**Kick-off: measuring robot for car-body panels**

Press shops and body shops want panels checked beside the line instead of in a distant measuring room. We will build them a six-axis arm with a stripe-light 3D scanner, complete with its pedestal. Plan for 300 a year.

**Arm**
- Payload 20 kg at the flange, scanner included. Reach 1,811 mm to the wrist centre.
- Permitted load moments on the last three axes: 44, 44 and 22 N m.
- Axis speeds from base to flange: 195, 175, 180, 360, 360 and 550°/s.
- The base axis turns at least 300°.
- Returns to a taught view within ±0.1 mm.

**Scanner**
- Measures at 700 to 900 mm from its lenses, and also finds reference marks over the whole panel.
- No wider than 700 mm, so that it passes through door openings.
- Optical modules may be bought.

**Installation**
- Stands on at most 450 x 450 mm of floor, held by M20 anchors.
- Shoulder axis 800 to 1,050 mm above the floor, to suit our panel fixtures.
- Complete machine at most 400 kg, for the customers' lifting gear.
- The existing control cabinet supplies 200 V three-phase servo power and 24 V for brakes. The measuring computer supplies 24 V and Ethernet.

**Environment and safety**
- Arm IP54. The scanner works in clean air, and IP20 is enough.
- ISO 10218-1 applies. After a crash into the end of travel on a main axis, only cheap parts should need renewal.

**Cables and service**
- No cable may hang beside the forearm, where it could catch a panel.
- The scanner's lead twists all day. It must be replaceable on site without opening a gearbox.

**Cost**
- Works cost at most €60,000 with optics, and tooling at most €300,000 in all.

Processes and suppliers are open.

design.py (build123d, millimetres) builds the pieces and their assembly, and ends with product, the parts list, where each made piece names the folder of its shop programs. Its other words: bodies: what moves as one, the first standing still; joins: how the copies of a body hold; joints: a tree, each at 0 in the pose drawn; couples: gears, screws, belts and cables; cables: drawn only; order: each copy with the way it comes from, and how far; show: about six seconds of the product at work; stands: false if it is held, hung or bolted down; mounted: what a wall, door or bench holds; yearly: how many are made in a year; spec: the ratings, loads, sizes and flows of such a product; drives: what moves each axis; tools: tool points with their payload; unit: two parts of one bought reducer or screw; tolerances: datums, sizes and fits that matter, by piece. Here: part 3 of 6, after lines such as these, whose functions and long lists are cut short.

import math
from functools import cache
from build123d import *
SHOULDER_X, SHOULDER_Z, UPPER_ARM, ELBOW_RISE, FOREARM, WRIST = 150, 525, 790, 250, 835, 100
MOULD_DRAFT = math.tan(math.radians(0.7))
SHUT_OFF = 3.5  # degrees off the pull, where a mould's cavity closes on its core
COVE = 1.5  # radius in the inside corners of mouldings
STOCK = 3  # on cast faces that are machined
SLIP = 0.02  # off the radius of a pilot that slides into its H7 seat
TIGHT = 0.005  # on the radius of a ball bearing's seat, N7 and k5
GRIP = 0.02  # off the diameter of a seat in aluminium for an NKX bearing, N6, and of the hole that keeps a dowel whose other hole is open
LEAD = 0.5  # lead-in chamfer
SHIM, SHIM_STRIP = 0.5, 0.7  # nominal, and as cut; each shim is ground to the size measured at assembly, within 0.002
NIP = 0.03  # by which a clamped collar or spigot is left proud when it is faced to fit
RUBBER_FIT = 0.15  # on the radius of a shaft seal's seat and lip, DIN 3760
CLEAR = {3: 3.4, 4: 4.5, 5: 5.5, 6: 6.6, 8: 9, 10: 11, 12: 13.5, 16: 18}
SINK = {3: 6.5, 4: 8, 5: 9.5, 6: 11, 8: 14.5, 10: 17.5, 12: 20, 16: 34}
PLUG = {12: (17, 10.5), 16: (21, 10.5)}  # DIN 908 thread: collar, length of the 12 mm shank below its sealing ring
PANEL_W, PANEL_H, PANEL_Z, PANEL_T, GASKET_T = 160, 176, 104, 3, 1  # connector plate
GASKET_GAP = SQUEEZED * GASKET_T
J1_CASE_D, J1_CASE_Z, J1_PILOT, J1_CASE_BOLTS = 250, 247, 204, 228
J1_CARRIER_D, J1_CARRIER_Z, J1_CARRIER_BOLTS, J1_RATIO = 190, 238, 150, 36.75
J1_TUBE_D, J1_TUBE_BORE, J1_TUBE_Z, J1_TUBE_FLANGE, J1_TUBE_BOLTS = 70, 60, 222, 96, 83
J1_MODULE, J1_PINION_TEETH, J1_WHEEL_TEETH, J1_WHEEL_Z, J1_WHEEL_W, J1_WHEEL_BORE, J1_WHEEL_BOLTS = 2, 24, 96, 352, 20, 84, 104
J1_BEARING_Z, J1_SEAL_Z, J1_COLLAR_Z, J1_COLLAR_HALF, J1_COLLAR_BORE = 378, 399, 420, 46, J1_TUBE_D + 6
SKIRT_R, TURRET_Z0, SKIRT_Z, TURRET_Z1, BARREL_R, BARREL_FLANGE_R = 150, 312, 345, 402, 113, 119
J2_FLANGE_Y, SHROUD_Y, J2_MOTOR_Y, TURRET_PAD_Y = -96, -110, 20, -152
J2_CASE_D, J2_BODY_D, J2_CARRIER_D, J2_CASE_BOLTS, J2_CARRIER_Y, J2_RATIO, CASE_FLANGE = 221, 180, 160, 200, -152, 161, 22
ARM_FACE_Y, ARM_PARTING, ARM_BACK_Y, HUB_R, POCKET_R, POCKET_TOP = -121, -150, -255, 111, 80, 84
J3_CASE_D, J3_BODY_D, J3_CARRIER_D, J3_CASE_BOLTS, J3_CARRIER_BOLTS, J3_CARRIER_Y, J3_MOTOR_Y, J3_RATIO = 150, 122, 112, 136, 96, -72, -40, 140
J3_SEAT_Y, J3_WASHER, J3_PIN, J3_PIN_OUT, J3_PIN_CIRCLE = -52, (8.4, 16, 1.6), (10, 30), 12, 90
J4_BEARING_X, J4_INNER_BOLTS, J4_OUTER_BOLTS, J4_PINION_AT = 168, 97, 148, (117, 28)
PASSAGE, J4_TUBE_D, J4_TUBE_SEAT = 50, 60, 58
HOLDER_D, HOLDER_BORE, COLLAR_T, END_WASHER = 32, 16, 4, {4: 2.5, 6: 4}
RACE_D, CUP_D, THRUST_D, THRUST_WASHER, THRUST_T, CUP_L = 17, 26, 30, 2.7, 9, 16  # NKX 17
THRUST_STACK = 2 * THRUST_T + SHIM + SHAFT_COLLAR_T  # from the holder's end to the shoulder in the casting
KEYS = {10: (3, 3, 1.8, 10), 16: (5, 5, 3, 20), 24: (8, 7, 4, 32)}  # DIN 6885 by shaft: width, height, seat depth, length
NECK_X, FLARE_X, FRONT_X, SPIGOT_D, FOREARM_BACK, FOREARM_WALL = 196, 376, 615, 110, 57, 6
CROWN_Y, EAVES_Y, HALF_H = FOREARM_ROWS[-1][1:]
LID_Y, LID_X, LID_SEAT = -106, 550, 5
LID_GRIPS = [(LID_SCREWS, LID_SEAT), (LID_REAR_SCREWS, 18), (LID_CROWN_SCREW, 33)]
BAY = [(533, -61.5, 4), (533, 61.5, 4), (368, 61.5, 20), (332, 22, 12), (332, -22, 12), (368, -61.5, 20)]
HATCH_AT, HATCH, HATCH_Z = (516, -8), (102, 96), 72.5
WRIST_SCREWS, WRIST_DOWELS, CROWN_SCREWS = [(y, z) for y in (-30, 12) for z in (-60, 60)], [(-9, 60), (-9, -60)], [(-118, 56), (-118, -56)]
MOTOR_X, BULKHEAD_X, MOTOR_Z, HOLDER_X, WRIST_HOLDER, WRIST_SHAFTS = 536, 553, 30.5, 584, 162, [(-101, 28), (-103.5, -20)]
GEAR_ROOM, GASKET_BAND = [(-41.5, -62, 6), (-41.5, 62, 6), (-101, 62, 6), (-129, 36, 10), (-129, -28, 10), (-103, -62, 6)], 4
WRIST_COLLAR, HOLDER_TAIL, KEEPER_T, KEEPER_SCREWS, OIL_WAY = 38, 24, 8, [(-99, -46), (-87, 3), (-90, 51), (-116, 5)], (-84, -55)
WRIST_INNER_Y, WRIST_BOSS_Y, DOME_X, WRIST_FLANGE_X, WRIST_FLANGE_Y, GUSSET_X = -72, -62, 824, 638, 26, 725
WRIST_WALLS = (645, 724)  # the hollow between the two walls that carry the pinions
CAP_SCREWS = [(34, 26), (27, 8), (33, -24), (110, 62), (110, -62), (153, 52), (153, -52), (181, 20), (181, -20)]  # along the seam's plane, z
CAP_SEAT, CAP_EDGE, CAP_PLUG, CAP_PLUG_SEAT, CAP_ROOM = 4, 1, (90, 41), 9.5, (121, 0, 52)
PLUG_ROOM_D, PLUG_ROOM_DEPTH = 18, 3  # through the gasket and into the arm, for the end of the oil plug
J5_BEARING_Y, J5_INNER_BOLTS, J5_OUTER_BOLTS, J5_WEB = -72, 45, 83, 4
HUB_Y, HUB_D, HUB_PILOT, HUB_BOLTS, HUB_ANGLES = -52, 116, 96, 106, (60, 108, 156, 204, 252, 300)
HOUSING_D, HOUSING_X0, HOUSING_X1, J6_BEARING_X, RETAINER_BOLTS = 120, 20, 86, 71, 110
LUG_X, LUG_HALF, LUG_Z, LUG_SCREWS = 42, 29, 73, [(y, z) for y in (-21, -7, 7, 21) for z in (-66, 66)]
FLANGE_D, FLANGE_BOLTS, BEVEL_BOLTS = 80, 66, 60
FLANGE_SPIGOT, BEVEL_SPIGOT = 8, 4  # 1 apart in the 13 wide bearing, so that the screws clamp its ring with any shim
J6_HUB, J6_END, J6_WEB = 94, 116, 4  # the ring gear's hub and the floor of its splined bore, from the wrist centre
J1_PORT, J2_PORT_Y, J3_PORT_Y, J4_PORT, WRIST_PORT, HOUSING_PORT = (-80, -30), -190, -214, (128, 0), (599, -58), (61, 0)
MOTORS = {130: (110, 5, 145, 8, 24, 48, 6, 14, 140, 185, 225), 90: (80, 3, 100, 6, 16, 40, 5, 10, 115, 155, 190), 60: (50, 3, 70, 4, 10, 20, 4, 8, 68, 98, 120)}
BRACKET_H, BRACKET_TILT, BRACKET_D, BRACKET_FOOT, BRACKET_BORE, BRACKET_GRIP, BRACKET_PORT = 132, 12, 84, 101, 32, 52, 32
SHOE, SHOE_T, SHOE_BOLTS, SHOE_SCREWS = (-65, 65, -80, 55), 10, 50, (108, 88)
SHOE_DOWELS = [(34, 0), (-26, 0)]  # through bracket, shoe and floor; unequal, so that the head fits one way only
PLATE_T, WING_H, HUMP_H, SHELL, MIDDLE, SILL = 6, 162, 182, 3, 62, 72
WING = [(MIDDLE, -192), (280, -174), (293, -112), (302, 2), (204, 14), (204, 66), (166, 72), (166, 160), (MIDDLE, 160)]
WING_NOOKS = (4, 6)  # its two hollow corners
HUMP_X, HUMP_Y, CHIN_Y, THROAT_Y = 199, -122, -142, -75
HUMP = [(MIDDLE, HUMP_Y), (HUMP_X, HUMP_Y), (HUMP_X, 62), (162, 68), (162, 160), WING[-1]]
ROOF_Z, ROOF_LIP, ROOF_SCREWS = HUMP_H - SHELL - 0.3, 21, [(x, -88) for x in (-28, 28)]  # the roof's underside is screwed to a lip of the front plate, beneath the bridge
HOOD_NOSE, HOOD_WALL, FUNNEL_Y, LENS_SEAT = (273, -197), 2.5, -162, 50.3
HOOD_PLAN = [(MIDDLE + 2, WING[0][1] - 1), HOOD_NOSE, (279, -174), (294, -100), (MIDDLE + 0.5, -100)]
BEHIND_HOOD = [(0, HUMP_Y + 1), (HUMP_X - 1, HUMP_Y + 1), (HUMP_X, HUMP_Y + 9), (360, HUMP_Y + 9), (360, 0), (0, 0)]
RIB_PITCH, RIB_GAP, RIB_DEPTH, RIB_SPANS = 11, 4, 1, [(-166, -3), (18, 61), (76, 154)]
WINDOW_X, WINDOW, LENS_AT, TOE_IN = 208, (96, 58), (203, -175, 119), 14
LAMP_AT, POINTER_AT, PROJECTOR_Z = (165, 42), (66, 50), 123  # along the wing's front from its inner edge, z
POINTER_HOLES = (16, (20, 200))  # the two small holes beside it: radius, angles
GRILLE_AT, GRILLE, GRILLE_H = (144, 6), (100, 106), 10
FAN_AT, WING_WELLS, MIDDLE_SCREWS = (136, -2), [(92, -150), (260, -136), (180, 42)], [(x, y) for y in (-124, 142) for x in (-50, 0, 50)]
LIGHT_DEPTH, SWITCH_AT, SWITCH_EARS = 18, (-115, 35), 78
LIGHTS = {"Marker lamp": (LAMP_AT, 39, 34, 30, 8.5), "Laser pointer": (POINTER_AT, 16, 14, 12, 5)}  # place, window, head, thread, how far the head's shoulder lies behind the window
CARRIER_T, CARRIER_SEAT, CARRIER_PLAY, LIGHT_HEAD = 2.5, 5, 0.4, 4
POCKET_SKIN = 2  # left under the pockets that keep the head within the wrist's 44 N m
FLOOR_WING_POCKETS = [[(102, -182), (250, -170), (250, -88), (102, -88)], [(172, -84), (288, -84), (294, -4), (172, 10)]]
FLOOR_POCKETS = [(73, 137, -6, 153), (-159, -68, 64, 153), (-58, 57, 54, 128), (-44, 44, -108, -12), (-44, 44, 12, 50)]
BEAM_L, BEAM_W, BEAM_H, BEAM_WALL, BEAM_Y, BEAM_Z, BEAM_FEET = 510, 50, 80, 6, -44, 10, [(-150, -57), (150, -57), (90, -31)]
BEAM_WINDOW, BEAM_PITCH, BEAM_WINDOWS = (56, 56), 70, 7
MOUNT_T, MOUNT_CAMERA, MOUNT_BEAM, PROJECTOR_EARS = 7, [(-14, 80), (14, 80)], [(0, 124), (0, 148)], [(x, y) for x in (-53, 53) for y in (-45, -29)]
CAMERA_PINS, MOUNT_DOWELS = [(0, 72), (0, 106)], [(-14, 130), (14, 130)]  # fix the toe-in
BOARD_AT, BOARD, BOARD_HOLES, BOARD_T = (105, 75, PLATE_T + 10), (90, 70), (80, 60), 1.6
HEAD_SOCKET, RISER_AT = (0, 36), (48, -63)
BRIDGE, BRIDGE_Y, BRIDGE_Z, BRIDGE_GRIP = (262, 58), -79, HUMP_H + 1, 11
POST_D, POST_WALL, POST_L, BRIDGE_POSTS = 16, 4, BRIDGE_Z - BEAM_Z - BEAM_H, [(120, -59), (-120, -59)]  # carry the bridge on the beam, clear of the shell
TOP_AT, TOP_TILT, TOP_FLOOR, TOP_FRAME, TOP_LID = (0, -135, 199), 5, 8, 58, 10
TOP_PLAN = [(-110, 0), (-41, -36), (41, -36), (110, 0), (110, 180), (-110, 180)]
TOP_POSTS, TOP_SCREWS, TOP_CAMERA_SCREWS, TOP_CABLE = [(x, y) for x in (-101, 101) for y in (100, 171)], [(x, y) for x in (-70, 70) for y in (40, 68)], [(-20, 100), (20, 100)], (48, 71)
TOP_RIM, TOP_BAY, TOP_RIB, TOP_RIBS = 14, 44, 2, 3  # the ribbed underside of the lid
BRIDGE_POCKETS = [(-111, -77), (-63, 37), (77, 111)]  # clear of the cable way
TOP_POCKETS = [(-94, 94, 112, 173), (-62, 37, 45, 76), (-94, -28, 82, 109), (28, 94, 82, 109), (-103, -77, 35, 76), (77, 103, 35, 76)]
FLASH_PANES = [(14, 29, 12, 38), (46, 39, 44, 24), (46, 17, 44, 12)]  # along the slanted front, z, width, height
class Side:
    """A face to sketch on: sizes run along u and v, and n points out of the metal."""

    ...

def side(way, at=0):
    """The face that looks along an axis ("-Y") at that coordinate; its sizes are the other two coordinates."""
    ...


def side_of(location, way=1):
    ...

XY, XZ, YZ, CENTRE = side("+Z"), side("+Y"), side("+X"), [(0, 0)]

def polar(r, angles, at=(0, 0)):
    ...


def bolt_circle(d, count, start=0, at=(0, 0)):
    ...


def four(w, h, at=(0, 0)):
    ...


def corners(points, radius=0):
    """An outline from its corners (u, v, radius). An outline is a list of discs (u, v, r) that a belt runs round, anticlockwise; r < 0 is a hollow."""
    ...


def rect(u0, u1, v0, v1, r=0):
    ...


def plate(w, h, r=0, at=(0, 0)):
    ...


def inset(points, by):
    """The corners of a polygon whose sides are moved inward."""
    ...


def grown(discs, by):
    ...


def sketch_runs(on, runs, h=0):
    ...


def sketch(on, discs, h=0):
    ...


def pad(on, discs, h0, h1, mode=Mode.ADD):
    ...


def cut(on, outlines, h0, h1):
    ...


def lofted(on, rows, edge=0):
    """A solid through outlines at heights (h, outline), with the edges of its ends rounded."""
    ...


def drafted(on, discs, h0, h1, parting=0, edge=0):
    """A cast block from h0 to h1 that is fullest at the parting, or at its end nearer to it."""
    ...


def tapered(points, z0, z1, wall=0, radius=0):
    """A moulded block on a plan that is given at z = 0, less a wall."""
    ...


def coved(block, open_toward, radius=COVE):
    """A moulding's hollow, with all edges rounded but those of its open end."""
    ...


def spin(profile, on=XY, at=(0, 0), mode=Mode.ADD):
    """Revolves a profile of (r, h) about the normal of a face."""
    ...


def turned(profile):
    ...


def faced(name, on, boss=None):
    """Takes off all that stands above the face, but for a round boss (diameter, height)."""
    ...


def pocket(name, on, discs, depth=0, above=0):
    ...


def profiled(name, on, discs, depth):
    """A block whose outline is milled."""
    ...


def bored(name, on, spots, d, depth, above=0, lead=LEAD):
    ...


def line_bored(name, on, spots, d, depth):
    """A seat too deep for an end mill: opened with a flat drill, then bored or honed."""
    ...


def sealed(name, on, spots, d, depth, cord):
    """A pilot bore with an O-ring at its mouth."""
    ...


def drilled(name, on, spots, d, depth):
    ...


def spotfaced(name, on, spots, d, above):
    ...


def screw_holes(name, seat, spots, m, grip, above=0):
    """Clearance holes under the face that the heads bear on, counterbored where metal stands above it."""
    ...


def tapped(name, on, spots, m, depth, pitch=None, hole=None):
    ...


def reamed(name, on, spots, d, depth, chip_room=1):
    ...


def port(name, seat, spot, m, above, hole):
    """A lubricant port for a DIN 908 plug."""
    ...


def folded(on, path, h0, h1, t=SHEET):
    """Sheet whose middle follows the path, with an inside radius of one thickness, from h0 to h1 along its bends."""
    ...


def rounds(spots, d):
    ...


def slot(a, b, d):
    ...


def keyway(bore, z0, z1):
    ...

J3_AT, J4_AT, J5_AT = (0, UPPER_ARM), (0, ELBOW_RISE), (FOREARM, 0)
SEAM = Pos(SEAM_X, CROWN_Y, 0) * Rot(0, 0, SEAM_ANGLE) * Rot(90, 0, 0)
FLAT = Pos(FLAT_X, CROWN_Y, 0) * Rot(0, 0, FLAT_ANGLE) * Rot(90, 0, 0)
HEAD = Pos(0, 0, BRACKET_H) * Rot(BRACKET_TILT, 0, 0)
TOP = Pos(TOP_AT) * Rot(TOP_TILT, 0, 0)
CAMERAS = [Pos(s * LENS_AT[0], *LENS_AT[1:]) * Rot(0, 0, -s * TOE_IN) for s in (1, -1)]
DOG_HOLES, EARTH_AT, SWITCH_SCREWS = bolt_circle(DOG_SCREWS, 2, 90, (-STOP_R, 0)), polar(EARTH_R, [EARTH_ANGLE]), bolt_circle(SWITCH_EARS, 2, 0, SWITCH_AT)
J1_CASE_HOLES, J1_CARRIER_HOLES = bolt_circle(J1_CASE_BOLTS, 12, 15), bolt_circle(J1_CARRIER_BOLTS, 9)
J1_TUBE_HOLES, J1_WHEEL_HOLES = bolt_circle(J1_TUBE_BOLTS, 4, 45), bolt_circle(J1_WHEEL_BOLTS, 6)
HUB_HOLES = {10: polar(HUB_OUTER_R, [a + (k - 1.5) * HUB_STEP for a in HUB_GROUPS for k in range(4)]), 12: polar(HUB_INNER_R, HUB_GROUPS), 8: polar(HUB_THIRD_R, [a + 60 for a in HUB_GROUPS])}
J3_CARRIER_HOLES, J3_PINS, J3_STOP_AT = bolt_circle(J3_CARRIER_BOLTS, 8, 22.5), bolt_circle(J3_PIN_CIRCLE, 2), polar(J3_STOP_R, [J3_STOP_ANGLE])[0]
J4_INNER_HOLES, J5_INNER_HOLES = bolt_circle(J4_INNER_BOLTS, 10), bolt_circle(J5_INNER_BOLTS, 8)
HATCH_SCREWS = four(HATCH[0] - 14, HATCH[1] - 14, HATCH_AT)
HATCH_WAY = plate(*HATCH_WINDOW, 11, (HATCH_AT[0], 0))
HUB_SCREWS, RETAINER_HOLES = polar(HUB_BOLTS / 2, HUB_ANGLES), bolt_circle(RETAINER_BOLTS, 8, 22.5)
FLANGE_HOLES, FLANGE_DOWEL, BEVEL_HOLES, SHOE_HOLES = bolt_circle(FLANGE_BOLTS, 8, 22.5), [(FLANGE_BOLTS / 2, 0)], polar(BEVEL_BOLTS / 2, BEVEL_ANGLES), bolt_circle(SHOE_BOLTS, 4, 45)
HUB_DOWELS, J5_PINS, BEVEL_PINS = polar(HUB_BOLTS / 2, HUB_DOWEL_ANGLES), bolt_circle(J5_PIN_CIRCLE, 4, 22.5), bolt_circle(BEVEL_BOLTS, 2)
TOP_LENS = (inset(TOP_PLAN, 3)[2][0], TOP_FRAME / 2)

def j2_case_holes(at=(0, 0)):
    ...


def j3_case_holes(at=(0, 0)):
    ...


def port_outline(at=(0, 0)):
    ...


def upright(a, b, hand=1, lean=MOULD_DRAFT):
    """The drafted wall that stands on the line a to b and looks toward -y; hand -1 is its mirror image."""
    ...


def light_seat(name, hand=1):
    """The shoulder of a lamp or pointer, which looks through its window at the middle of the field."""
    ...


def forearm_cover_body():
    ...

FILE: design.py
def make_hatch_gasket():
    with BuildPart() as gasket:
        pad(XY, plate(*HATCH, 6, HATCH_AT), 0, GASKET_T)
        cut(XY, [HATCH_WAY, *rounds(HATCH_SCREWS, CLEAR[4])], 0, GASKET_T)
    return gasket.part


def make_cover_gasket():
    """Lies under the forearm's long cover, and is drawn on the plane of its seam."""
    seam = side("-Y", LID_Y - GASKET_GAP).place()
    with BuildPart() as gasket:
        extrude(section(seam.inverse() * forearm_cover_body(), Plane.XY, mode=Mode.PRIVATE), amount=GASKET_T, dir=(0, 0, 1))
        cut(XY, [corners(BAY), *rounds([p for spots, _ in LID_GRIPS for p in spots], CLEAR[4])], 0, GASKET_T)
    return gasket.part


def make_forearm_gasket():
    with BuildPart() as gasket:
        pad(XY, grown(corners(GEAR_ROOM), GASKET_BAND - 0.2), 0, GASKET_T)
        cut(XY, [corners(GEAR_ROOM)], 0, GASKET_T)
    return gasket.part


def make_holder_keeper():
    (j5, j6), (low, inner, high, outer) = WRIST_SHAFTS, KEEPER_SCREWS
    with BuildPart() as keeper:
        pad(XY, [(*j5, WRIST_COLLAR / 2), (*outer, 8), (*j6, WRIST_COLLAR / 2), (*low, 8), (*j6, WRIST_COLLAR / 2), (*inner, 8), (*high, 8)], 0, KEEPER_T)
        cut(XY, rounds(WRIST_SHAFTS, HOLDER_TAIL + 1), 0, KEEPER_T)
        screw_holes("screws", XY.lifted(KEEPER_T), KEEPER_SCREWS, 5, KEEPER_T)
    return keeper.part


# ======== Wrist ========


def wrist_skin(wall=0):
    """The arch of the forearm carried on, and closed by a dome with a slanted flat."""
    half, crown, eaves = HALF_H - 2 - wall, CROWN_Y + wall, EAVES_Y + wall / 2
    radius = (half**2 + (eaves - crown) ** 2) / (2 * (eaves - crown))
    haunch = (crown + radius - math.sqrt(radius**2 - half**2 / 4), half / 2)
    foot = (WRIST_INNER_Y, half + 1.2)
    with BuildPart() as skin:
        points = [(eaves, -half), (foot[0], -foot[1]), foot, (eaves, half)]
        extrude(sketch_runs(YZ, [*zip(points, points[1:]), (points[-1], (crown, 0), points[0])], FRONT_X - 6), amount=DOME_X - FRONT_X + 6, dir=(1, 0, 0))
        points = [(crown, 0), (foot[0], 0), foot, (eaves, half)]
        revolve(sketch_runs(YZ, [*zip(points, points[1:]), (points[-1], haunch, points[0])], DOME_X), Axis((DOME_X, 0, 0), (0, 1, 0)), 180)
        cut(side_of(FLAT), [plate(300, 300)], -wall, 60)
    return skin.part


def wrist_arm_body():
    half = HALF_H - 0.8
    with BuildPart() as body:
        add(wrist_skin())
        cut(side_of(SEAM), [plate(600, 300)], 2, 90)
        add(drafted(XZ, rect(FRONT_X - 20, WRIST_FLANGE_X + 3, -half, half, 5), WRIST_INNER_Y, WRIST_FLANGE_Y, WRIST_INNER_Y))
        add(drafted(XZ, [(*J5_AT, HUB_D / 2 + 1)], WRIST_INNER_Y, WRIST_BOSS_Y, WRIST_INNER_Y))
        for z in (-44, 44):
            add(lofted(XZ, [(WRIST_INNER_Y, rect(FRONT_X + 5, GUSSET_X, z - 9, z + 9, 4)), (-8, rect(FRONT_X + 5, WRIST_FLANGE_X + 2, z - 7, z + 7, 4))]))
        cut(XY, [corners([(FRONT_X - 2, -150), (FRONT_X - 4, WRIST_INNER_Y), (FRONT_X - 2, 30), (FRONT_X - 30, 30), (FRONT_X - 30, -150)])], -90, 90)
        cut(YZ, [[(0, 0, PASSAGE / 2 + 2), (60, 0, PASSAGE / 2 + 4)]], FRONT_X - 10, WRIST_FLANGE_X + 10)
    return body.part


def wrist_arm_core():
    with BuildPart() as core:
        spin([(0, -35), (25, -35), (27, WRIST_BOSS_Y), (26, J5_BEARING_Y - STOCK), (44, J5_BEARING_Y - STOCK), (44, -83), (0, -83)], XZ, J5_AT)
        add(drafted(XZ, [(*J5_AT, 50), (798, 38, 8), (*J5_AT, 50), (798, -30, 8)], -155, -82))
        pad(YZ, corners([(-79, -62), (-79, 62), (-104, 62), (-123, 38), (-123, -38), (-104, -62)], 8), *WRIST_WALLS)
        for way in (*rounds(WRIST_SHAFTS, CUP_D - 2 * STOCK), corners([(-82, -14), (-82, 20), (-97, 4)], 4)):  # the pinions' bores, and the oil's way between them
            pad(YZ, way, WRIST_WALLS[1], FOREARM - 35)
    return core.part

def make_wrist_arm():
    rear, shoulder, cup_x = side("-X", FRONT_X), side("-Y", J5_BEARING_Y), HOLDER_X + WRIST_HOLDER + THRUST_STACK
    with BuildPart() as arm:
        add(wrist_arm_body())
        add(wrist_arm_core(), mode=Mode.SUBTRACT)
        bored("J5 bearing seat", shoulder, [J5_AT], 95, 0, above=16)
        bored("J5 seal", shoulder, [J5_AT], 68, 8)
        bored("J5 hub way", shoulder.lifted(-8), [J5_AT], 59, 3, lead=0)
        tapped("J5 bearing screws", shoulder, bolt_circle(J5_OUTER_BOLTS, 8, 22.5, J5_AT), 4, 6.5, hole=7.6)  # blind, to keep the oil in
        faced("forearm face", rear)
        bored("holder collars", rear, WRIST_SHAFTS, WRIST_COLLAR + 0.5, COLLAR_T, lead=0)
        bored("pinion holders, mouth", rear.lifted(-COLLAR_T), WRIST_SHAFTS, HOLDER_D, COLLAR_T)
        line_bored("pinion holders", rear.lifted(-2 * COLLAR_T), WRIST_SHAFTS, HOLDER_D, cup_x - FRONT_X - 2 * COLLAR_T)
        line_bored("pinions' front bearings", side("-X", cup_x), WRIST_SHAFTS, CUP_D - GRIP, CUP_L + 5)
        drilled("oil way", rear, [OIL_WAY], 8, WRIST_WALLS[0] - FRONT_X + 1)
        tapped("keeper and crown screws", rear, KEEPER_SCREWS + CROWN_SCREWS, 5, 17)
        reamed("dowels", rear, WRIST_DOWELS, 6, 11)
        screw_holes("flange screws", side("+X", WRIST_FLANGE_X), WRIST_SCREWS, 8, WRIST_FLANGE_X - FRONT_X, 4)
        faced("cover face", side_of(SEAM))
        bored("room for the oil plug", side_of(SEAM), [CAP_PLUG], PLUG_ROOM_D, PLUG_ROOM_DEPTH, lead=0)
        tapped("cover screws", side_of(SEAM), CAP_SCREWS, 4, 8.5)
    return arm.part


def wrist_cover_body():
    """The cover and its gasket are drawn on the plane of their seam."""
    with BuildPart() as body:
        add(SEAM.inverse() * wrist_skin())
        split(bisect_by=Plane.XY.offset(GASKET_GAP + CAP_EDGE))
        extrude(body.faces().sort_by(Axis.Z)[0], amount=CAP_EDGE + STOCK, dir=(0, 0, -1))
    return body.part


def wrist_cover_core():
    with BuildPart() as core:
        add(SEAM.inverse() * wrist_skin(4.5))
        add(drafted(XY, [CAP_ROOM], -14, 60, GASKET_GAP - STOCK), mode=Mode.INTERSECT)
        add(drafted(XY, slot(CAP_PLUG, (64, 22), 30), GASKET_GAP - STOCK, 40, 40), mode=Mode.SUBTRACT)  # the oil port's boss
    return core.part


def make_wrist_cover():
    with BuildPart() as cover:
        add(wrist_cover_body())
        add(wrist_cover_core(), mode=Mode.SUBTRACT)
        faced("joint face", side("-Z", GASKET_GAP))
        screw_holes("screws", side("+Z", GASKET_GAP + CAP_SEAT), CAP_SCREWS, 4, CAP_SEAT, 25)
        port("oil port", side("+Z", CAP_PLUG_SEAT), CAP_PLUG, 16, 22, 17)
    return cover.part


def make_wrist_gasket():
    with BuildPart() as gasket:
        extrude(section(SEAM.inverse() * wrist_skin(), Plane.XY.offset(GASKET_T / 2), mode=Mode.PRIVATE).moved(Pos(0, 0, -GASKET_T / 2)), amount=GASKET_T, dir=(0, 0, 1))
        cut(XY, [[CAP_ROOM, (*CAP_PLUG, PLUG_ROOM_D / 2), CAP_ROOM, (84, -30, 9)], *rounds(CAP_SCREWS, CLEAR[4])], 0, GASKET_T)
    return gasket.part


def make_j5_hub():
    """z runs outward along J5, from the wrist centre."""
    face, seat, pilot, ring = -HUB_Y, -J5_BEARING_Y, HUB_PILOT / 2 - SLIP, 14 - TIGHT
    with BuildPart() as hub:
        turned([(ring, face - 3, 0.3), (pilot, face - 3, LEAD), (pilot, face), (HUB_D / 2, face), (HUB_D / 2, face + 8, LEAD), (27.5, face + 8), (27.5, seat, LEAD), (17.5 - SLIP, seat),
                (17.5 - SLIP, seat + 6, LEAD), (8.5, seat + 6, 0.3), (8.5, face + 16), (12, face + 16), (12, face + 15), (ring, face + 15)])
        tapped("ring gear screws", side("+Z", seat), J5_INNER_HOLES, 4, 13)
        drilled("ring gear pins", side("+Z", seat + 6), J5_PINS, 4, 7)
        reamed("housing dowels", side("+Z", face + 8), HUB_DOWELS, 4, 8.5)
        screw_holes("housing screws", side("+Z", face + 3.5), HUB_SCREWS, 4, 3.5, 4.5)
    return hub.part


def wrist_housing_body():
    r = HOUSING_D / 2
    ridge = lambda a, b: corners([(a, -65), (b, -65), (b + 1.5, 0), (b, 65), (a, 65), (a - 1.5, 0)])
    with BuildPart() as body:
        spin([(0, HOUSING_X0 - 6), (42, HOUSING_X0 - 6), (r, 48, 5), (r, HOUSING_X1 + 6), (0, HOUSING_X1 + 6)], YZ)
        pad(XZ, ridge(HOUSING_X0 - 2, HOUSING_X1 + 2), -70, 70, Mode.INTERSECT)
        add(drafted(XY, rect(LUG_X, HOUSING_X1 + 4, -LUG_HALF - 2, LUG_HALF + 2, 5), -LUG_Z, LUG_Z, edge=2))  # lugs above and below
        with BuildPart():
            spin([(0, HUB_Y - 6), (HUB_D / 2, HUB_Y - 6), (HUB_D / 2, -28, 7), (0, -28)], XZ)
            pad(YZ, ridge(HUB_Y - 2, -30.5), -70, 70, Mode.INTERSECT)
    return body.part


def wrist_housing_core():
    with BuildPart() as core:
        spin([(0, -8), (25, -7), (25, 35), (43, 36), (43, HOUSING_X1 + 30), (0, HOUSING_X1 + 32)], YZ)
    return core.part


def make_wrist_housing():
    front, hub_side = side("+X", HOUSING_X1), side("-Y", HUB_Y)
    with BuildPart() as housing:
        add(wrist_housing_body())
        add(wrist_housing_core(), mode=Mode.SUBTRACT)
        faced("retainer face", front)
        sealed("J6 bearing seat", front, CENTRE, 100, HOUSING_X1 - J6_BEARING_X, 1)
        bored("bevel gear room", side("+X", J6_BEARING_X), CENTRE, 92, J6_BEARING_X - 33, lead=0)
        bored("rear seal", side("+X", 33), CENTRE, 68, 10)
        bored("sleeve way", side("+X", 23), CENTRE, 58, 8, lead=0)
        tapped("retainer screws", front, RETAINER_HOLES, 4, 12)
        tapped("accessory holes, closed by screws", front, LUG_SCREWS, 4, 13.5)
        port("mitre gears' oil port", side("+Z", LUG_Z - 2), HOUSING_PORT, 12, 4, LUG_Z - 43)
        bored("hub face", hub_side, CENTRE, HUB_D + 2, 0, above=10)
        sealed("hub pilot", hub_side, CENTRE, HUB_PILOT, 16.5, 1)
        tapped("hub screws", hub_side, HUB_SCREWS, 4, 10)
        reamed("hub dowels", hub_side, HUB_DOWELS, 4 - GRIP, 9)
    return housing.part


def make_j6_retainer():
    with BuildPart() as ring:
        turned([(44, -2 - NIP), (50 - SLIP, -2 - NIP, 0.3), (50 - SLIP, 0), (HOUSING_D / 2, 0), (HOUSING_D / 2, 10, 1), (47.5, 10, LEAD), (47.5, 2.5), (44, 2.5)])
        screw_holes("screws", side("+Z", 10), RETAINER_HOLES, 4, 10)
    return ring.part


def make_tool_flange():
    shoulder = J6_BEARING_X + 13 - WRIST
    end = shoulder - FLANGE_SPIGOT
    with BuildPart() as flange:
        turned([(PASSAGE / 2, end, LEAD), (35, end, LEAD), (35, shoulder), (FLANGE_D / 2 - SLIP, shoulder), (FLANGE_D / 2 - SLIP, 0, 1), (PASSAGE / 2, 0, LEAD)])
        tapped("tool screws", XY, FLANGE_HOLES, 5, 10)
        reamed("tool dowel", XY, FLANGE_DOWEL, 5, 6)
        screw_holes("bevel gear screws", XY.lifted(-8), BEVEL_HOLES, 4, -8 - end, 8)
        drilled("bevel gear pins", side("-Z", end), BEVEL_PINS, 4, FLANGE_SPIGOT - 1)
    return flange.part


# ======== Scanner ========


def make_scanner_bracket():
    top, slant = BRACKET_H + 2, side_of(HEAD).lifted(-SHOE_T)
    with BuildPart() as bracket:
        turned([(FLANGE_D / 2, -3, LEAD), (BRACKET_FOOT / 2, -3, LEAD), (BRACKET_FOOT / 2, 16, 2), (BRACKET_D / 2, 16), (BRACKET_D / 2, top), (BRACKET_BORE / 2, top), (BRACKET_BORE / 2, 0, 2), (FLANGE_D / 2, 0)])
        reamed("dowel", side("-Z"), FLANGE_DOWEL, 5, 7)
        drilled("flange screws", side("-Z"), FLANGE_HOLES, CLEAR[5], BRACKET_GRIP + 1)
        spotfaced("flange screw heads", side("+Z", BRACKET_GRIP), FLANGE_HOLES, SINK[5], top - BRACKET_GRIP)
        pocket("cable port", side("+Y", BRACKET_D / 2), port_outline((0, BRACKET_PORT)), 30)
        faced("slanted top", slant)
        tapped("shoe screws", slant, SHOE_HOLES, 6, 15)
        reamed("shoe dowels", slant, SHOE_DOWELS, 8, 9)
    return bracket.part


def make_scanner_shoe():
    with BuildPart() as shoe:
        profiled("outline", XY, rect(*SHOE, 12), SHOE_T)
        pocket("lightening pocket", XY, rect(-44, 44, -72, -46, 7), SHOE_T - SHELL)
        reamed("dowels", XY, SHOE_DOWELS, 8, SHOE_T + 0.5)
        screw_holes("bracket screws", XY.lifted(-6.5), SHOE_HOLES, 6, SHOE_T - 6.5, 6.5)
        screw_holes("scanner screws", XY, four(*SHOE_SCREWS), 6, SHOE_T)
    return shoe.part


def make_scanner_floor():
    with BuildPart() as floor:
        half = [(MIDDLE, CHIN_Y), *WING[:-1]]
        pad(XY, corners(half + [(-x, y) for x, y in half[::-1]], 2), 0, PLATE_T)
        cut(XY, rounds(BEAM_FEET, CLEAR[6]), 0, PLATE_T)
        cut(XY, [slot((x, 85), (x, 135), 6) for x in range(-132, -59, 12)], 0, PLATE_T)  # air inlet
        for outline in [corners([(s * x, y) for x, y in plan], 11) for plan in FLOOR_WING_POCKETS for s in (1, -1)] + [rect(*box, 11) for box in FLOOR_POCKETS]:
            pocket("lightening pocket", XY.lifted(PLATE_T), outline, PLATE_T - POCKET_SKIN)
        reamed("shoe dowels", XY.lifted(PLATE_T), SHOE_DOWELS, 8, PLATE_T + 0.5)
        tapped("shoe screws", XY.lifted(PLATE_T), four(*SHOE_SCREWS), 6, PLATE_T + 2.5)
        screw_holes("wing screws", XY.lifted(PLATE_T), [(s * x, y) for s in (1, -1) for x, y in WING_WELLS], 5, PLATE_T)
        screw_holes("front and back screws", XY.lifted(PLATE_T), MIDDLE_SCREWS, 3, PLATE_T)
        tapped("board posts and network switch", XY.lifted(PLATE_T), four(*BOARD_HOLES, BOARD_AT) + SWITCH_SCREWS, 3, PLATE_T + 1.5)
    return floor.part


def beam_section():
    with BuildPart() as tube:
        with BuildSketch(Plane.YZ), Locations((BEAM_Y, BEAM_Z + BEAM_H / 2)):
            Rectangle(BEAM_W, BEAM_H)
            Rectangle(BEAM_W - 2 * BEAM_WALL, BEAM_H - 2 * BEAM_WALL, mode=Mode.SUBTRACT)
        extrude(amount=BEAM_L / 2, both=True)
    return tube.part


def make_optical_beam():
    mounts, dowels = ([tuple((at * Pos(*p)).position)[:2] for at in CAMERAS for p in spots] for spots in (MOUNT_BEAM, MOUNT_DOWELS))
    with BuildPart() as beam:
        add(beam_section())
        for web in (side("-Y", BEAM_Y - BEAM_W / 2), side("+Y", BEAM_Y + BEAM_W / 2)):
            for k in range(BEAM_WINDOWS):
                pocket("window", web, plate(*BEAM_WINDOW, 12, ((k - (BEAM_WINDOWS - 1) / 2) * BEAM_PITCH, BEAM_Z + BEAM_H / 2)), BEAM_WALL + 0.5)
        reamed("camera mount dowels", side("+Z", BEAM_Z + BEAM_H), dowels, 5, BEAM_WALL + 0.5)
        tapped("cameras and projector", side("+Z", BEAM_Z + BEAM_H), mounts + PROJECTOR_EARS, 4, BEAM_WALL + 2)
        tapped("bridge posts", side("+Z", BEAM_Z + BEAM_H), BRIDGE_POSTS, 6, BEAM_WALL + 2.5)
        tapped("feet", side("-Z", BEAM_Z), BEAM_FEET, 6, BEAM_WALL + 2.5)
    return beam.part


def make_camera_mount():
    with BuildPart() as mount:
        profiled("outline", XY, rect(-22, 22, 66, 156, 5), MOUNT_T)
        screw_holes("camera screws", XY, MOUNT_CAMERA, 4, MOUNT_T)
        screw_holes("beam screws", XY, MOUNT_BEAM, 4, MOUNT_T)
        reamed("dowels", XY, CAMERA_PINS + MOUNT_DOWELS, 5, MOUNT_T + 0.5)
    return mount.part


def top_ribs(x0, x1, y0, y1, z):
    cut(XY, [rect(x, x + RIB_GAP, y0, y1) for x in range(x0, x1, RIB_PITCH)], z - RIB_DEPTH, z)


def spin_rounded(profile, on, at):
    """Revolves a profile of (r, h) in which (r, h, radius) is a rounded corner."""
    foot = on.point(*at)
    revolve(sketch(Side(foot, on.u, on.n, on.u.cross(on.n)), corners(profile)), Axis(foot, on.n))


def screw_wells(on, spots, d, depth, skin, wall=0):
    """Posts from a moulding's skin down to the face that it is screwed to; without a wall, the hollows in them."""
    r0, r1, root = d / 2 + wall, d / 2 + wall + depth * MOULD_DRAFT, depth - skin
    post = [(0, 0), (r0, 0), (r1, root, COVE), (r1 + 2, root), (r1 + 2, root + 1), (0, root + 1)]
    hollow = [(0, 0), (CLEAR[5] / 2, 0), (CLEAR[5] / 2, SHELL), (r0, SHELL, 1), (r1, depth), (0, depth)]
    with BuildPart() as wells:
        for at in spots:
            spin_rounded(post if wall else hollow, on, at)
    return wells.part.solids()


def wing_wells(wall=0):
    return [well for spots, roof in ((WING_WELLS[:2], WING_H), (WING_WELLS[2:], HUMP_H)) for well in screw_wells(XY.lifted(PLATE_T), spots, 15, roof - PLATE_T, SHELL, wall)]


def wing_room():
    back, roof = WING[-1][1] - 8, HUMP_H - SHELL
    lintel = roof - 4
    lean = (lintel - PLATE_T) * math.tan(math.radians(SHUT_OFF))
    with BuildPart() as room:
        add([coved(tapered(plan, PLATE_T, z, SHELL), (0, 0, -1)) for plan, z in ((WING, WING_H - SHELL), (HUMP, roof))])
        add(lofted(XY, [(PLATE_T, rect(MIDDLE - lean, MIDDLE + 8, THROAT_Y, back)), (lintel, rect(MIDDLE, MIDDLE + 8, THROAT_Y + lean, back - lean))]))  # open toward the middle
    return room.part


def wing_front_slide():
    """Forms the holes in the wing's front and the window above them, and closes squarely on the core."""
    with BuildPart() as slide:
        pad(XZ, corners([(100, 20), (255, 20), (255, SILL - 1), (285, SILL - 1), (285, WING_H), (50, WING_H), (50, SILL - 1), (100, SILL - 1)]), -300, -150)
        cut(upright(*WING[:2]), [plate(800, 800)], -100, -SHELL - 1)
    return slide.part


@cache
def make_right_wing():
    front, skin, hump = upright(*WING[:2]), tapered(WING, PLATE_T, WING_H), tapered(HUMP, WING_H, HUMP_H)
    ribs = range(12, WING_H - 8, RIB_PITCH)
    with BuildPart() as wing:
        add([lofted(XY, [(z, corners([(*p, COVE * (k in WING_NOOKS)) for k, p in enumerate(inset(WING, z * MOULD_DRAFT))])) for z in (PLATE_T, WING_H)]), hump])
        fillet([e for e in wing.edges().filter_by_position(Axis.Z, WING_H - 0.1, WING_H + 0.1) if hump.distance_to(e.center()) < 0.01], COVE)
        for hand, x0, x1, spans in ((1, 150, 320, [(*span, z) for span in RIB_SPANS for z in ribs]), (-1, 50, 70, [(-184, CHIN_Y if z < SILL else THROAT_Y, z) for z in ribs])):
            with BuildPart(mode=Mode.SUBTRACT):
                extrude([sketch(YZ, rect(y0, y1, z, z + RIB_GAP), x0) for y0, y1, z in spans], amount=x1 - x0, dir=(1, 0, 0))
                add(Pos(-hand * RIB_DEPTH, 0, 0) * skin, mode=Mode.SUBTRACT)
        add(wing_room(), mode=Mode.SUBTRACT)
        cut(front, [rect(-10, 240, SILL, HUMP_H)], -SHELL - 1, 10)  # the hood closes this
        cut(front, [rect(115, 175, SILL, HUMP_H)], -16, 0)  # passes the lens
        top_ribs(HUMP_X + 5, 290, HUMP_Y + 10, 20, WING_H)
        top_ribs(MIDDLE + 6, HUMP_X - 8, HUMP_Y - 1, WING[-1][1] + 1, HUMP_H)
        pad(XY, plate(*GRILLE, 3, GRILLE_AT), HUMP_H - 2, HUMP_H)
        add(wing_wells(2))
        add(wing_wells(), mode=Mode.SUBTRACT)
        for at in WING_WELLS:  # bosses for M5 inserts
            spin([(0, PLATE_T), (5.6, PLATE_T), (5.4, PLATE_T + 9), (0, PLATE_T + 9)], XY, at)
        cut(XY, rounds(WING_WELLS, 6), PLATE_T, PLATE_T + 9)
        for at in four(50, 50, FAN_AT):  # 60 mm fan
            spin_rounded([(0, HUMP_H - 1), (6, HUMP_H - 1), (6, HUMP_H), (4, HUMP_H, 1), (3.8, HUMP_H + 6), (0, HUMP_H + 6)], XY, at)
        cut(XY, rounds([FAN_AT], 57) + rounds(four(50, 50, FAN_AT), 2.8) + rounds(BRIDGE_POSTS[:1], POST_D + 2), HUMP_H - SHELL, HUMP_H + 6)
        cut(front.drawn((0, -1, 0)), [*[[(*at, window / 2)] for at, window, *_ in LIGHTS.values()], *rounds(polar(*POINTER_HOLES, POINTER_AT), 4)], -SHELL - 1, 1)
    return wing.part


def make_left_wing():
    with BuildPart() as wing:
        add(make_right_wing().mirror(Plane.YZ))
    return wing.part


@cache
def make_right_light_carrier():
    """Lies behind the wing's front, on two pegs. Lamp and pointer go in through their windows, and are nutted to its slanted seats."""
    inside = upright(*WING[:2]).lifted(-SHELL)
    with BuildPart() as carrier:
        pad(inside, [(*LAMP_AT, 25), (*POINTER_AT, 20)], -CARRIER_T, 0)
        for name, (_, _, head, m, back) in LIGHTS.items():
            seat = side_of(light_seat(name))
            pad(seat, [(0, 0, head / 2 + 3)], -CARRIER_SEAT, 2 * back)
            cut(seat, rounds(CENTRE, head + CARRIER_PLAY), 0, 2 * back)
            cut(seat, rounds(CENTRE, m + CARRIER_PLAY), -CARRIER_SEAT, 0)
        cut(inside, [plate(600, 300)], 0, 20)
        for peg in rounds(polar(*POINTER_HOLES, POINTER_AT), 3.6):
            pad(upright(*WING[:2]).drawn((0, -1, 0)), peg, -SHELL - 1, -1)
    return carrier.part


def make_left_light_carrier():
    with BuildPart() as carrier:
        add(make_right_light_carrier().mirror(Plane.YZ))
    return carrier.part


def between_wings():
    half = MIDDLE - 0.3
    pad(XZ, corners([(-half, 0), (half, 0), (half + 200 * MOULD_DRAFT, 200), (-half - 200 * MOULD_DRAFT, 200)]), -200, 200, Mode.INTERSECT)


def make_scanner_front():
    m = SHELL / 2
    with BuildPart() as front:
        folded(YZ, [(CHIN_Y + 28, PLATE_T + m), (CHIN_Y + m, PLATE_T + m), (CHIN_Y + m, SILL - m), (THROAT_Y + m, SILL - m), (THROAT_Y + m, ROOF_Z - m), (THROAT_Y - ROOF_LIP, ROOF_Z - m)], -70, 70, SHELL)
        between_wings()
        cut(XZ, rounds([(0, PROJECTOR_Z)], LENS_SEAT), THROAT_Y, THROAT_Y + SHELL)
        tapped("floor screws", side("-Z", PLATE_T), MIDDLE_SCREWS[:3], 3, SHELL + 1.5)
        tapped("roof screws", side("+Z", ROOF_Z), ROOF_SCREWS, 3, SHELL + 1.5)
    return front.part


def make_scanner_back():
    m, back = SHELL / 2, WING[-1][1]
    with BuildPart() as cover:
        folded(YZ, [(back - 28, PLATE_T + m), (back - m, PLATE_T + m), (back - m, ROOF_Z + m), (HUMP_Y + 2, ROOF_Z + m)], -70, 70, SHELL)
        between_wings()
        cut(XZ, rounds([HEAD_SOCKET], 12.4), back - SHELL, back)
        cut(XY, rounds([RISER_AT], 14) + rounds(ROOF_SCREWS, CLEAR[3]), ROOF_Z, HUMP_H)
        tapped("floor screws", side("-Z", PLATE_T), MIDDLE_SCREWS[3:], 3, SHELL + 1.5)
    return cover.part


def hood_block(wall=0):
    """The hood's bulk, drafted along y and open toward the back, less a wall."""
    with BuildPart() as block:
        pad(XY, corners(inset(HOOD_PLAN, wall) if wall else HOOD_PLAN), 0, HUMP_H)
        low, high, rise = SILL + 0.7 + wall, WING_H + HOOD_WALL - wall - 0.15, 100 * MOULD_DRAFT
        pad(YZ, corners([(-200, low), (-100, low - rise), (-100, high + rise), (-200, high)]), 0, 320, Mode.INTERSECT)
    return block.part


def hood_room():
    with BuildPart() as room:
        add(coved(hood_block(HOOD_WALL), (0, 1, 0)))
        add(hood_funnel(HOOD_WALL), mode=Mode.SUBTRACT)
        fillet(room.faces().filter_by(lambda face: bool(face.inner_wires()))[0].inner_wires()[0].edges(), COVE)
        with BuildPart():
            pad(upright(*WING[:2]), rect(-80, 320, 0, HUMP_H), -150, -SHELL - 1)
            pad(YZ, corners([(-200, 0), (-100, 0), (-100, WING_H - 0.15 + 100 * MOULD_DRAFT), (-200, WING_H - 0.15)]), 0, 360, Mode.INTERSECT)
            add(hood_funnel(HOOD_WALL), mode=Mode.SUBTRACT)
        pad(XY, corners(BEHIND_HOOD), 0, 240)
    return room.part


def hood_core():
    """The mould's core follows the edges of the hood's roof, and its underside leans."""
    with BuildPart() as core:
        pad(XY, corners(HOOD_PLAN), 0, HUMP_H)
        pad(YZ, corners([(-200, SILL), (-100, SILL - 100 * math.tan(math.radians(SHUT_OFF))), (-100, HUMP_H), (-200, HUMP_H)]), 0, 320, Mode.INTERSECT)
        pad(XY, corners(BEHIND_HOOD), 0, 240)
        add(hood_room(), mode=Mode.INTERSECT)
    return core.part


def hood_funnel(wall=0):
    mouth, throat = plate(WINDOW[0] + 8, WINDOW[1] + 2, 3, (WINDOW_X, LENS_AT[2])), plate(56, 46, 5, (LENS_AT[0] + 3, LENS_AT[2]))
    funnel = lofted(XZ, [(-200, grown(mouth, wall)), (FUNNEL_Y + wall, grown(throat, wall))])
    return funnel.fillet(COVE + wall, funnel.faces().sort_by(Axis.Y)[-1].edges())


@cache
def make_right_hood():
    with BuildPart() as hood:
        add(hood_block())
        add(hood_room(), mode=Mode.SUBTRACT)
        add(hood_funnel(), mode=Mode.SUBTRACT)
        cut(side("+Y", FUNNEL_Y).drawn(*polar(1, [90 - SHUT_OFF])), [slot(LENS_AT[::2], (LENS_AT[0] + 6, LENS_AT[2]), 40)], -1, HOOD_WALL + 1)
    return hood.part


def make_left_hood():
    with BuildPart() as hood:
        add(make_right_hood().mirror(Plane.YZ))
    return hood.part


def grille_room():
    return coved(tapered(four(*GRILLE), 0, GRILLE_H - HOOD_WALL, HOOD_WALL), (0, 0, -1))


def make_grille():
    with BuildPart() as grille:
        with BuildSketch():
            RectangleRounded(*GRILLE, 3)
        extrude(amount=GRILLE_H, taper=1)
        chamfer(grille.edges().group_by(Axis.Z)[-1], 1)
        add(grille_room(), mode=Mode.SUBTRACT)
        with BuildSketch(), GridLocations(RIB_PITCH, 32, 8, 3):
            Rectangle(5, 29)
        extrude(amount=GRILLE_H, mode=Mode.SUBTRACT)
    return grille.part


def make_bridge_post():
    with BuildPart() as post:
        with BuildSketch():
            Circle(POST_D / 2)
            Circle(POST_D / 2 - POST_WALL, mode=Mode.SUBTRACT)
        extrude(amount=POST_L)
    return post.part


def make_camera_bridge():
    with BuildPart() as bridge:
        profiled("outline", side("-Z", BRIDGE_Z), plate(*BRIDGE, 4, (0, BRIDGE_Y)), 25)
        for x0, x1 in BRIDGE_POCKETS:
            pocket("lightening pocket", side("-Z", BRIDGE_Z), plate(x1 - x0, BRIDGE[1] - 2 * SHELL, 7, ((x0 + x1) / 2, BRIDGE_Y)), 16)
        drilled("post screws", side("-Z", BRIDGE_Z), BRIDGE_POSTS, CLEAR[6], BRIDGE_GRIP + 1)
        spotfaced("post screw heads", side("+Z", BRIDGE_Z + BRIDGE_GRIP), BRIDGE_POSTS, SINK[6], 14)
        faced("slanted top", side_of(TOP))
        tapped("camera case", side_of(TOP), TOP_SCREWS, 5, 11)
        drilled("cable way", side_of(TOP), [TOP_CABLE], 14, 24)
    return bridge.part


def make_camera_floor():
    top = side("+Z", TOP_FLOOR)
    with BuildPart() as floor:
        profiled("outline", top, corners(TOP_PLAN, 5), TOP_FLOOR)
        for outline in [corners([(x, min(y, 32)) for x, y in inset(TOP_PLAN, 7)], 7), *[rect(*box, 7) for box in TOP_POCKETS]]:
            pocket("lightening pocket", top, outline, TOP_FLOOR - POCKET_SKIN)
        screw_holes("bridge screws", top, TOP_SCREWS, 5, TOP_FLOOR)
        drilled("cable way", top, [TOP_CABLE], 14, TOP_FLOOR + 0.5)
        screw_holes("lid and camera screws", side("-Z", 1.5), TOP_POSTS + TOP_CAMERA_SCREWS, 4, TOP_FLOOR - 1.5, 1.5)
    return floor.part


def make_camera_lid():
    under, room = side("-Z"), inset(TOP_PLAN, TOP_RIM)
    half, back = room[4]
    ribs = [back + TOP_RIB / 2 - k * (TOP_BAY + TOP_RIB) for k in range(1, TOP_RIBS + 1)]
    nose = [(x, min(y, ribs[-1] - TOP_RIB / 2)) for x, y in room]
    with BuildPart() as lid:
        profiled("outline", under, corners(TOP_PLAN, 5), TOP_LID)
        for plan in [nose, *[four(2 * half, TOP_BAY, (0, y + (TOP_RIB + TOP_BAY) / 2)) for y in ribs]]:
            pocket("lightening pocket", under, corners(plan, 7), TOP_LID - POCKET_SKIN)
        tapped("lid screws", under, TOP_POSTS, 4, 6.8)
    return lid.part


def frame_wall(first, hand=1):
    return upright(*inset(TOP_PLAN, 3)[first:first + 2], hand)


def flash_wall(hand):
    return frame_wall(2, hand)


def frame_room():
    return tapered(TOP_PLAN, 0, TOP_FRAME, 3 + SHELL, 1)


def make_camera_frame():
    with BuildPart() as frame:
        add(tapered(TOP_PLAN, 0, TOP_FRAME, 3, 4))
        add(frame_room(), mode=Mode.SUBTRACT)
        cut(frame_wall(1).drawn((0, -1, 0)), rounds([TOP_LENS], LENS_SEAT), -5, 1)
        for hand in (1, -1):
            cut(flash_wall(hand).drawn((0, -1, 0)), [plate(w + 0.6, h + 0.6, 1, (u, z)) for u, z, w, h in FLASH_PANES], -5, 1)
    return frame.part


def make_lens_ring():
    with BuildPart() as ring:
        turned([(23, -SHELL), (25, -SHELL, 0.3), (25, 0), (28.5, 0), (28.5, 7, LEAD), (26, 7), (23, 2)])
    return ring.part


def make_driver_board():
    with BuildPart() as board:
        with BuildSketch():
            Rectangle(*BOARD)
        extrude(amount=BOARD_T)
        with GridLocations(*BOARD_HOLES, 2, 2):
            Hole(1.6)
    return board.part


# ======== Bought parts ========
# Fasteners, bearings and seals have their catalogue sizes; motors, reducers and optics have those of their class


@cache
def make_screw(kind, m, length):
    head, key = {3: (5.5, 2.5), 4: (7, 3), 5: (8.5, 4), 6: (10, 5), 8: (13, 6), 10: (16, 8), 12: (18, 10), 16: (24, 14)}[m]
    high = {"cap": m, "button": 0.55 * m, "hex": 10}[kind]
    with BuildPart() as screw:
        spin([(0, -length), (m / 2, -length, min(0.12 * m, 0.6)), (m / 2, 0), (0, 0)])
        if kind == "hex":
            with BuildSketch():
                RegularPolygon(head / 2, 6, major_radius=False)
            extrude(amount=high)
        else:
            spin([(0, 0), (head / 2, 0), (head / 2, high, 0.1 * m), (0, high)] if kind == "cap" else [(0, 0), (0.95 * m, 0), (0.95 * m, 0.08 * m), (0.86 * m, 0.22 * m), (0.38 * m, high), (0, high)])
            with BuildSketch(Plane.XY.offset(high)):
                RegularPolygon(key / 2 if kind == "cap" else 0.3 * m, 6, major_radius=False)
            extrude(amount=-0.55 * high, mode=Mode.SUBTRACT)
    return screw.part


def revolved(profile, holes=()):
    """A round part, with holes given as (spots, diameter, from z, to z)."""
    with BuildPart() as part:
        spin(profile)
        for spots, d, z0, z1 in holes:
            cut(XY, rounds(spots, d), min(z0, z1), max(z0, z1))
    return part.part


def make_ring(bore, outside, height, edge=0.1):
    return revolved([(bore / 2, 0), (outside / 2, 0, edge), (outside / 2, height, edge), (bore / 2, height)])


def make_tapping_screw(length):
    return revolved([(0, -length), (0.35, -length), (1.75, 2.8 - length), (1.75, 0), (3.3, 0), (3.3, 1.7), (2.25, 2.9), (1.4, 2.9), (0, 1.3)])


def make_dowel(d, length):
    return revolved([(0, 0), (d / 2, 0, 0.1 * d), (d / 2, length, 0.1 * d), (0, length)])


def make_spring_pin(d, length):
    """A heavy coiled spring pin as it sits in its holes. It yields where two pieces can't be reamed together, and the joint's screws draw it home."""
    return revolved([(0.25 * d, 0), (d / 2, 0, 0.1 * d), (d / 2, length, 0.1 * d), (0.25 * d, length)])  # its turns are drawn as one wall


def make_set_screw(m, length):
    with BuildPart() as screw:
        spin([(0, -length), (m / 2, -length, LEAD), (m / 2, 0, 0.3), (0, 0)])
        with BuildSketch():
            RegularPolygon(m / 4, 6, major_radius=False)
        extrude(amount=-length / 2, mode=Mode.SUBTRACT)
    return screw.part


def make_screw_plug(m):
    collar, length = PLUG[m]
    with BuildPart() as plug:
        spin([(0, -length), (m / 2, -length, 0.8), (m / 2, 0), (collar / 2, 0), (collar / 2, 3.5, LEAD), (0, 3.5)])
        with BuildSketch(Plane.XY.offset(3.5)):
            RegularPolygon(m / 4, 6, major_radius=False)
        extrude(amount=-7, mode=Mode.SUBTRACT)
    return plug.part


def make_taper_plug():
    with BuildPart() as plug:
        spin([(0, -10), (6, -10, 0.8), (6, 0, LEAD), (0, 0)])  # the thread's 1 in 16 taper is left off
        with BuildSketch():
            RegularPolygon(3, 6, major_radius=False)
        extrude(amount=-5, mode=Mode.SUBTRACT)
    return plug.part

def make_key(shaft):
    w, h, seat, length = KEYS[shaft]
    with BuildPart() as key:
        pad(YZ, slot((0, (w - length) / 2), (0, (length - w) / 2), w), shaft / 2 - seat, shaft / 2 - seat + h)
    return key.part


def make_seal(shaft, outside, w):
    r, R, k = shaft / 2, outside / 2 + RUBBER_FIT, min((outside - shaft) / 12, 1)
    return revolved([(R, 0, 0.4), (R, w, 0.4), (R - 1.8 * k, w), (R - 1.8 * k, 0.28 * w), (r + 2.4 * k, 0.28 * w), (r + 2.4 * k, 0.95 * w), (r + 1.5 * k, 0.95 * w), (r - RUBBER_FIT, 0.72 * w),
                     (r + 1.4 * k, 0.28 * w), (r + 1.5 * k, 0)])


def make_o_ring(bore, cord):
    with BuildPart() as ring:
        Torus((bore + cord) / 2, cord / 2)
    return ring.part


def make_thrust_bearing(washer):
    """The shaft washer of a needle roller and thrust ball bearing, or its cup with the needles and balls."""
    if washer:
        return make_ring(RACE_D, THRUST_D, THRUST_WASHER, 0.3)
    needles, z = (RACE_D + SLIP) / 2, THRUST_WASHER + SLIP
    return revolved([(needles, z), (THRUST_D / 2, z), (THRUST_D / 2, THRUST_T, 0.3), (CUP_D / 2, THRUST_T), (CUP_D / 2, THRUST_T + CUP_L, LEAD), (needles, THRUST_T + CUP_L)])


def make_insert():
    return revolved([(2.5, 0), (3, 0), (3, -8), (2.5, -8)])


def make_earth_lug():
    with BuildPart() as lug:
        pad(XY, [(0, 0, 4.75), (12, 0, 2)], 0, 1.7)
        pad(YZ, [(0, 2.8, 2.75)], 10.25, 18.25)
        cut(YZ, rounds([(0, 2.8)], 3.8), 14.5, 18.25)
        Hole(5.3 / 2)
    return lug.part


def make_network_switch():
    with BuildPart() as switch:
        pad(XY, plate(SWITCH_EARS + 8, 50, 3), 0, 2)
        pad(XY, plate(68, 50, 3), 0, 24)
        cut(XY, rounds(bolt_circle(SWITCH_EARS, 2), CLEAR[3]), 0, 2)
    return switch.part


def make_roller_ring(bore, outside, w, inner, holes=()):
    """One ring of a crossed-roller bearing; the inner one carries the rollers."""
    pitch, roller = (bore + outside) / 4, w / 4
    if inner:
        return revolved([(bore / 2, 0, 0.3), (pitch - 1, 0), (pitch - 1, w / 2 - roller - 1), (pitch + roller, w / 2), (pitch - 1, w / 2 + roller + 1), (pitch - 1, w), (bore / 2, w, 0.3)], holes)
    return revolved([(outside / 2, 0, 0.3), (outside / 2, w, 0.3), (pitch + 1, w), (pitch + 1, w / 2 + roller - 0.97), (pitch + roller + 0.03, w / 2), (pitch + 1, w / 2 - roller + 0.97), (pitch + 1, 0)], holes)


def make_ball_ring(bore, outside, w, inner):
    """One ring of a deep groove ball bearing; the outer one carries the row of balls, which runs in the inner one's groove."""
    pitch, ball = (bore + outside) / 2, 0.55 * w
    land = pitch - 0.6 * ball
    with BuildPart() as ring:
        add(make_ring(bore, land, w) if inner else make_ring(land + 2 * SLIP, outside, w, 0.3))
        with Locations((0, 0, w / 2)):
            Torus(pitch / 2, ball / 2 + SLIP * inner, mode=Mode.SUBTRACT if inner else Mode.ADD)
    return ring.part


def make_j4_bearing(inner):
    outer = bolt_circle(J4_OUTER_BOLTS, 10)
    return make_roller_ring(80, 165, 22, inner, [(J4_INNER_HOLES, CLEAR[5], 0, 22)] if inner else [(outer, CLEAR[5], 0, 22), (outer, SINK[5], 16.5, 22)])


def make_j5_bearing(inner):
    outer = bolt_circle(J5_OUTER_BOLTS, 8, 22.5)
    return make_roller_ring(35, 95, 15, inner, [(J5_INNER_HOLES, CLEAR[4], 0, 15)] if inner else [(outer, CLEAR[4], 0, 15), (outer, SINK[4], 10.6, 15)])


# Tapped holes of bought units: spots, thread, from z, to z
TAPS = {
    "J1 carrier": [(J1_CARRIER_HOLES, 12, J1_CARRIER_Z, J1_CARRIER_Z + 22)],
    "J1 centre gear": [(J1_WHEEL_HOLES, 6, J1_WHEEL_Z, J1_WHEEL_Z - 11)],
    "J2 carrier": [(spots, m, -J2_CARRIER_Y, -J2_CARRIER_Y - 19) for m, spots in HUB_HOLES.items()],
    "J3 carrier": [(J3_CARRIER_HOLES, 8, -J3_CARRIER_Y, 16 - J3_CARRIER_Y)],
    "J6 bevel wheel": [(BEVEL_HOLES, 4, J6_BEARING_X + BEVEL_SPIGOT, J6_BEARING_X - 7)],
    "J6 bevel shaft": [(CENTRE, 5, J6_END - SHIM, J6_END - SHIM - 9)],
    "Measuring camera": [(MOUNT_CAMERA, 4, -22, -15)],
    "Reference camera": [(TOP_CAMERA_SCREWS, 4, TOP_FLOOR, TOP_FLOOR + 7)],
}


def make_j1_case():
    r, z = J1_CARRIER_D / 2 + 0.05, J1_CASE_Z
    return revolved([(r, z), (J1_CASE_D / 2, z, 1), (J1_CASE_D / 2, TURRET_Z0, 1), (J1_PILOT / 2 - SLIP, TURRET_Z0), (J1_PILOT / 2 - SLIP, TURRET_Z0 + 6, LEAD), (r, TURRET_Z0 + 6), (r, z + 45), (r - 10, z + 45), (r - 10, z + 18), (r, z + 18)],
                    [(J1_CASE_HOLES, CLEAR[10], z, TURRET_Z0), (J1_CASE_HOLES, SINK[10], z, TURRET_Z0 - CASE_FLANGE)])


def make_j1_carrier():
    r, bore, z = J1_CARRIER_D / 2 - SLIP, J1_TUBE_D / 2 + 1.5, J1_CASE_Z
    return revolved([(bore, J1_CARRIER_Z), (r, J1_CARRIER_Z, LEAD), (r, z + 17.95), (r - 10, z + 17.95), (r - 10, z + 45.05), (r, z + 45.05), (r, TURRET_Z0), (44, TURRET_Z0), (44, 290), (bore, 290)], TAPS["J1 carrier"])


def make_j1_centre_gear():
    bore, seat = J1_TUBE_D / 2 + 1.5, J1_WHEEL_BORE / 2 - SLIP
    return revolved([(bore, 290.05), (43.95, 290.05, LEAD), (43.95, J1_WHEEL_Z - 11), (60, J1_WHEEL_Z - 11), (60, J1_WHEEL_Z), (seat, J1_WHEEL_Z), (seat, J1_BEARING_Z), (40 + TIGHT, J1_BEARING_Z), (40 + TIGHT, J1_BEARING_Z + 9.5, LEAD),
                     (bore, J1_BEARING_Z + 9.5)], TAPS["J1 centre gear"])


def reducer_case(bore, body, flange, z0, z1, seat, holes):
    r, middle = bore / 2 + 0.05, (z0 + z1) / 2
    return revolved([(r, z0), (body / 2 - SLIP, z0, LEAD), (body / 2 - SLIP, seat), (flange / 2, seat, LEAD), (flange / 2, seat + CASE_FLANGE, LEAD), (body / 2 - SLIP, seat + CASE_FLANGE), (body / 2 - SLIP, z1, LEAD), (r, z1),
                     (r, middle + 16), (r - 8, middle + 16), (r - 8, middle - 16), (r, middle - 16)], holes)


def reducer_carrier(d, bore, z0, z1, middle, holes):
    r = d / 2 - SLIP
    return revolved([(bore / 2, z0, 1), (r, z0, LEAD), (r, middle - 16.05), (r - 8, middle - 16.05), (r - 8, middle + 16.05), (r, middle + 16.05), (r, z1, LEAD), (bore / 2, z1)], holes)


def make_j2_case():
    seat = -J2_FLANGE_Y
    return reducer_case(J2_CARRIER_D, J2_BODY_D, J2_CASE_D, 72, 146, seat, [(j2_case_holes(), CLEAR[10], seat, seat + CASE_FLANGE), (j2_case_holes(), SINK[10], seat + 11, seat + CASE_FLANGE)])


def make_j2_carrier():
    return reducer_carrier(J2_CARRIER_D, 25, 72, -J2_CARRIER_Y, 109, TAPS["J2 carrier"])


def make_j3_case():
    seat = -ARM_FACE_Y - CASE_FLANGE
    return reducer_case(J3_CARRIER_D, J3_BODY_D, J3_CASE_D, 79, 143, seat, [(j3_case_holes(), CLEAR[6], seat, seat + CASE_FLANGE), (j3_case_holes(), SINK[6], seat, seat + 7)])


def make_j3_carrier():
    return reducer_carrier(J3_CARRIER_D, 32, -J3_CARRIER_Y, 143, 111, [*TAPS["J3 carrier"], (J3_PINS, J3_PIN[0], -J3_CARRIER_Y, J3_PIN_OUT + 1 - J3_CARRIER_Y)])


def make_input_gear(size, sleeve, shank, length):
    _, pilot, _, _, shaft, end, m, *_ = MOTORS[size]
    with BuildPart() as gear:
        spin([(shaft / 2, pilot + 1, LEAD), (sleeve / 2, pilot + 1), (sleeve / 2, end + 10, 2), (shank / 2, end + 10), (shank / 2, length, LEAD), (SINK[m] / 2, length), (SINK[m] / 2, end + 10), (CLEAR[m] / 2, end + 10),
              (CLEAR[m] / 2, end + 1), (shaft / 2, end + 1)])
        keyway(shaft, 0, end)
    return gear.part
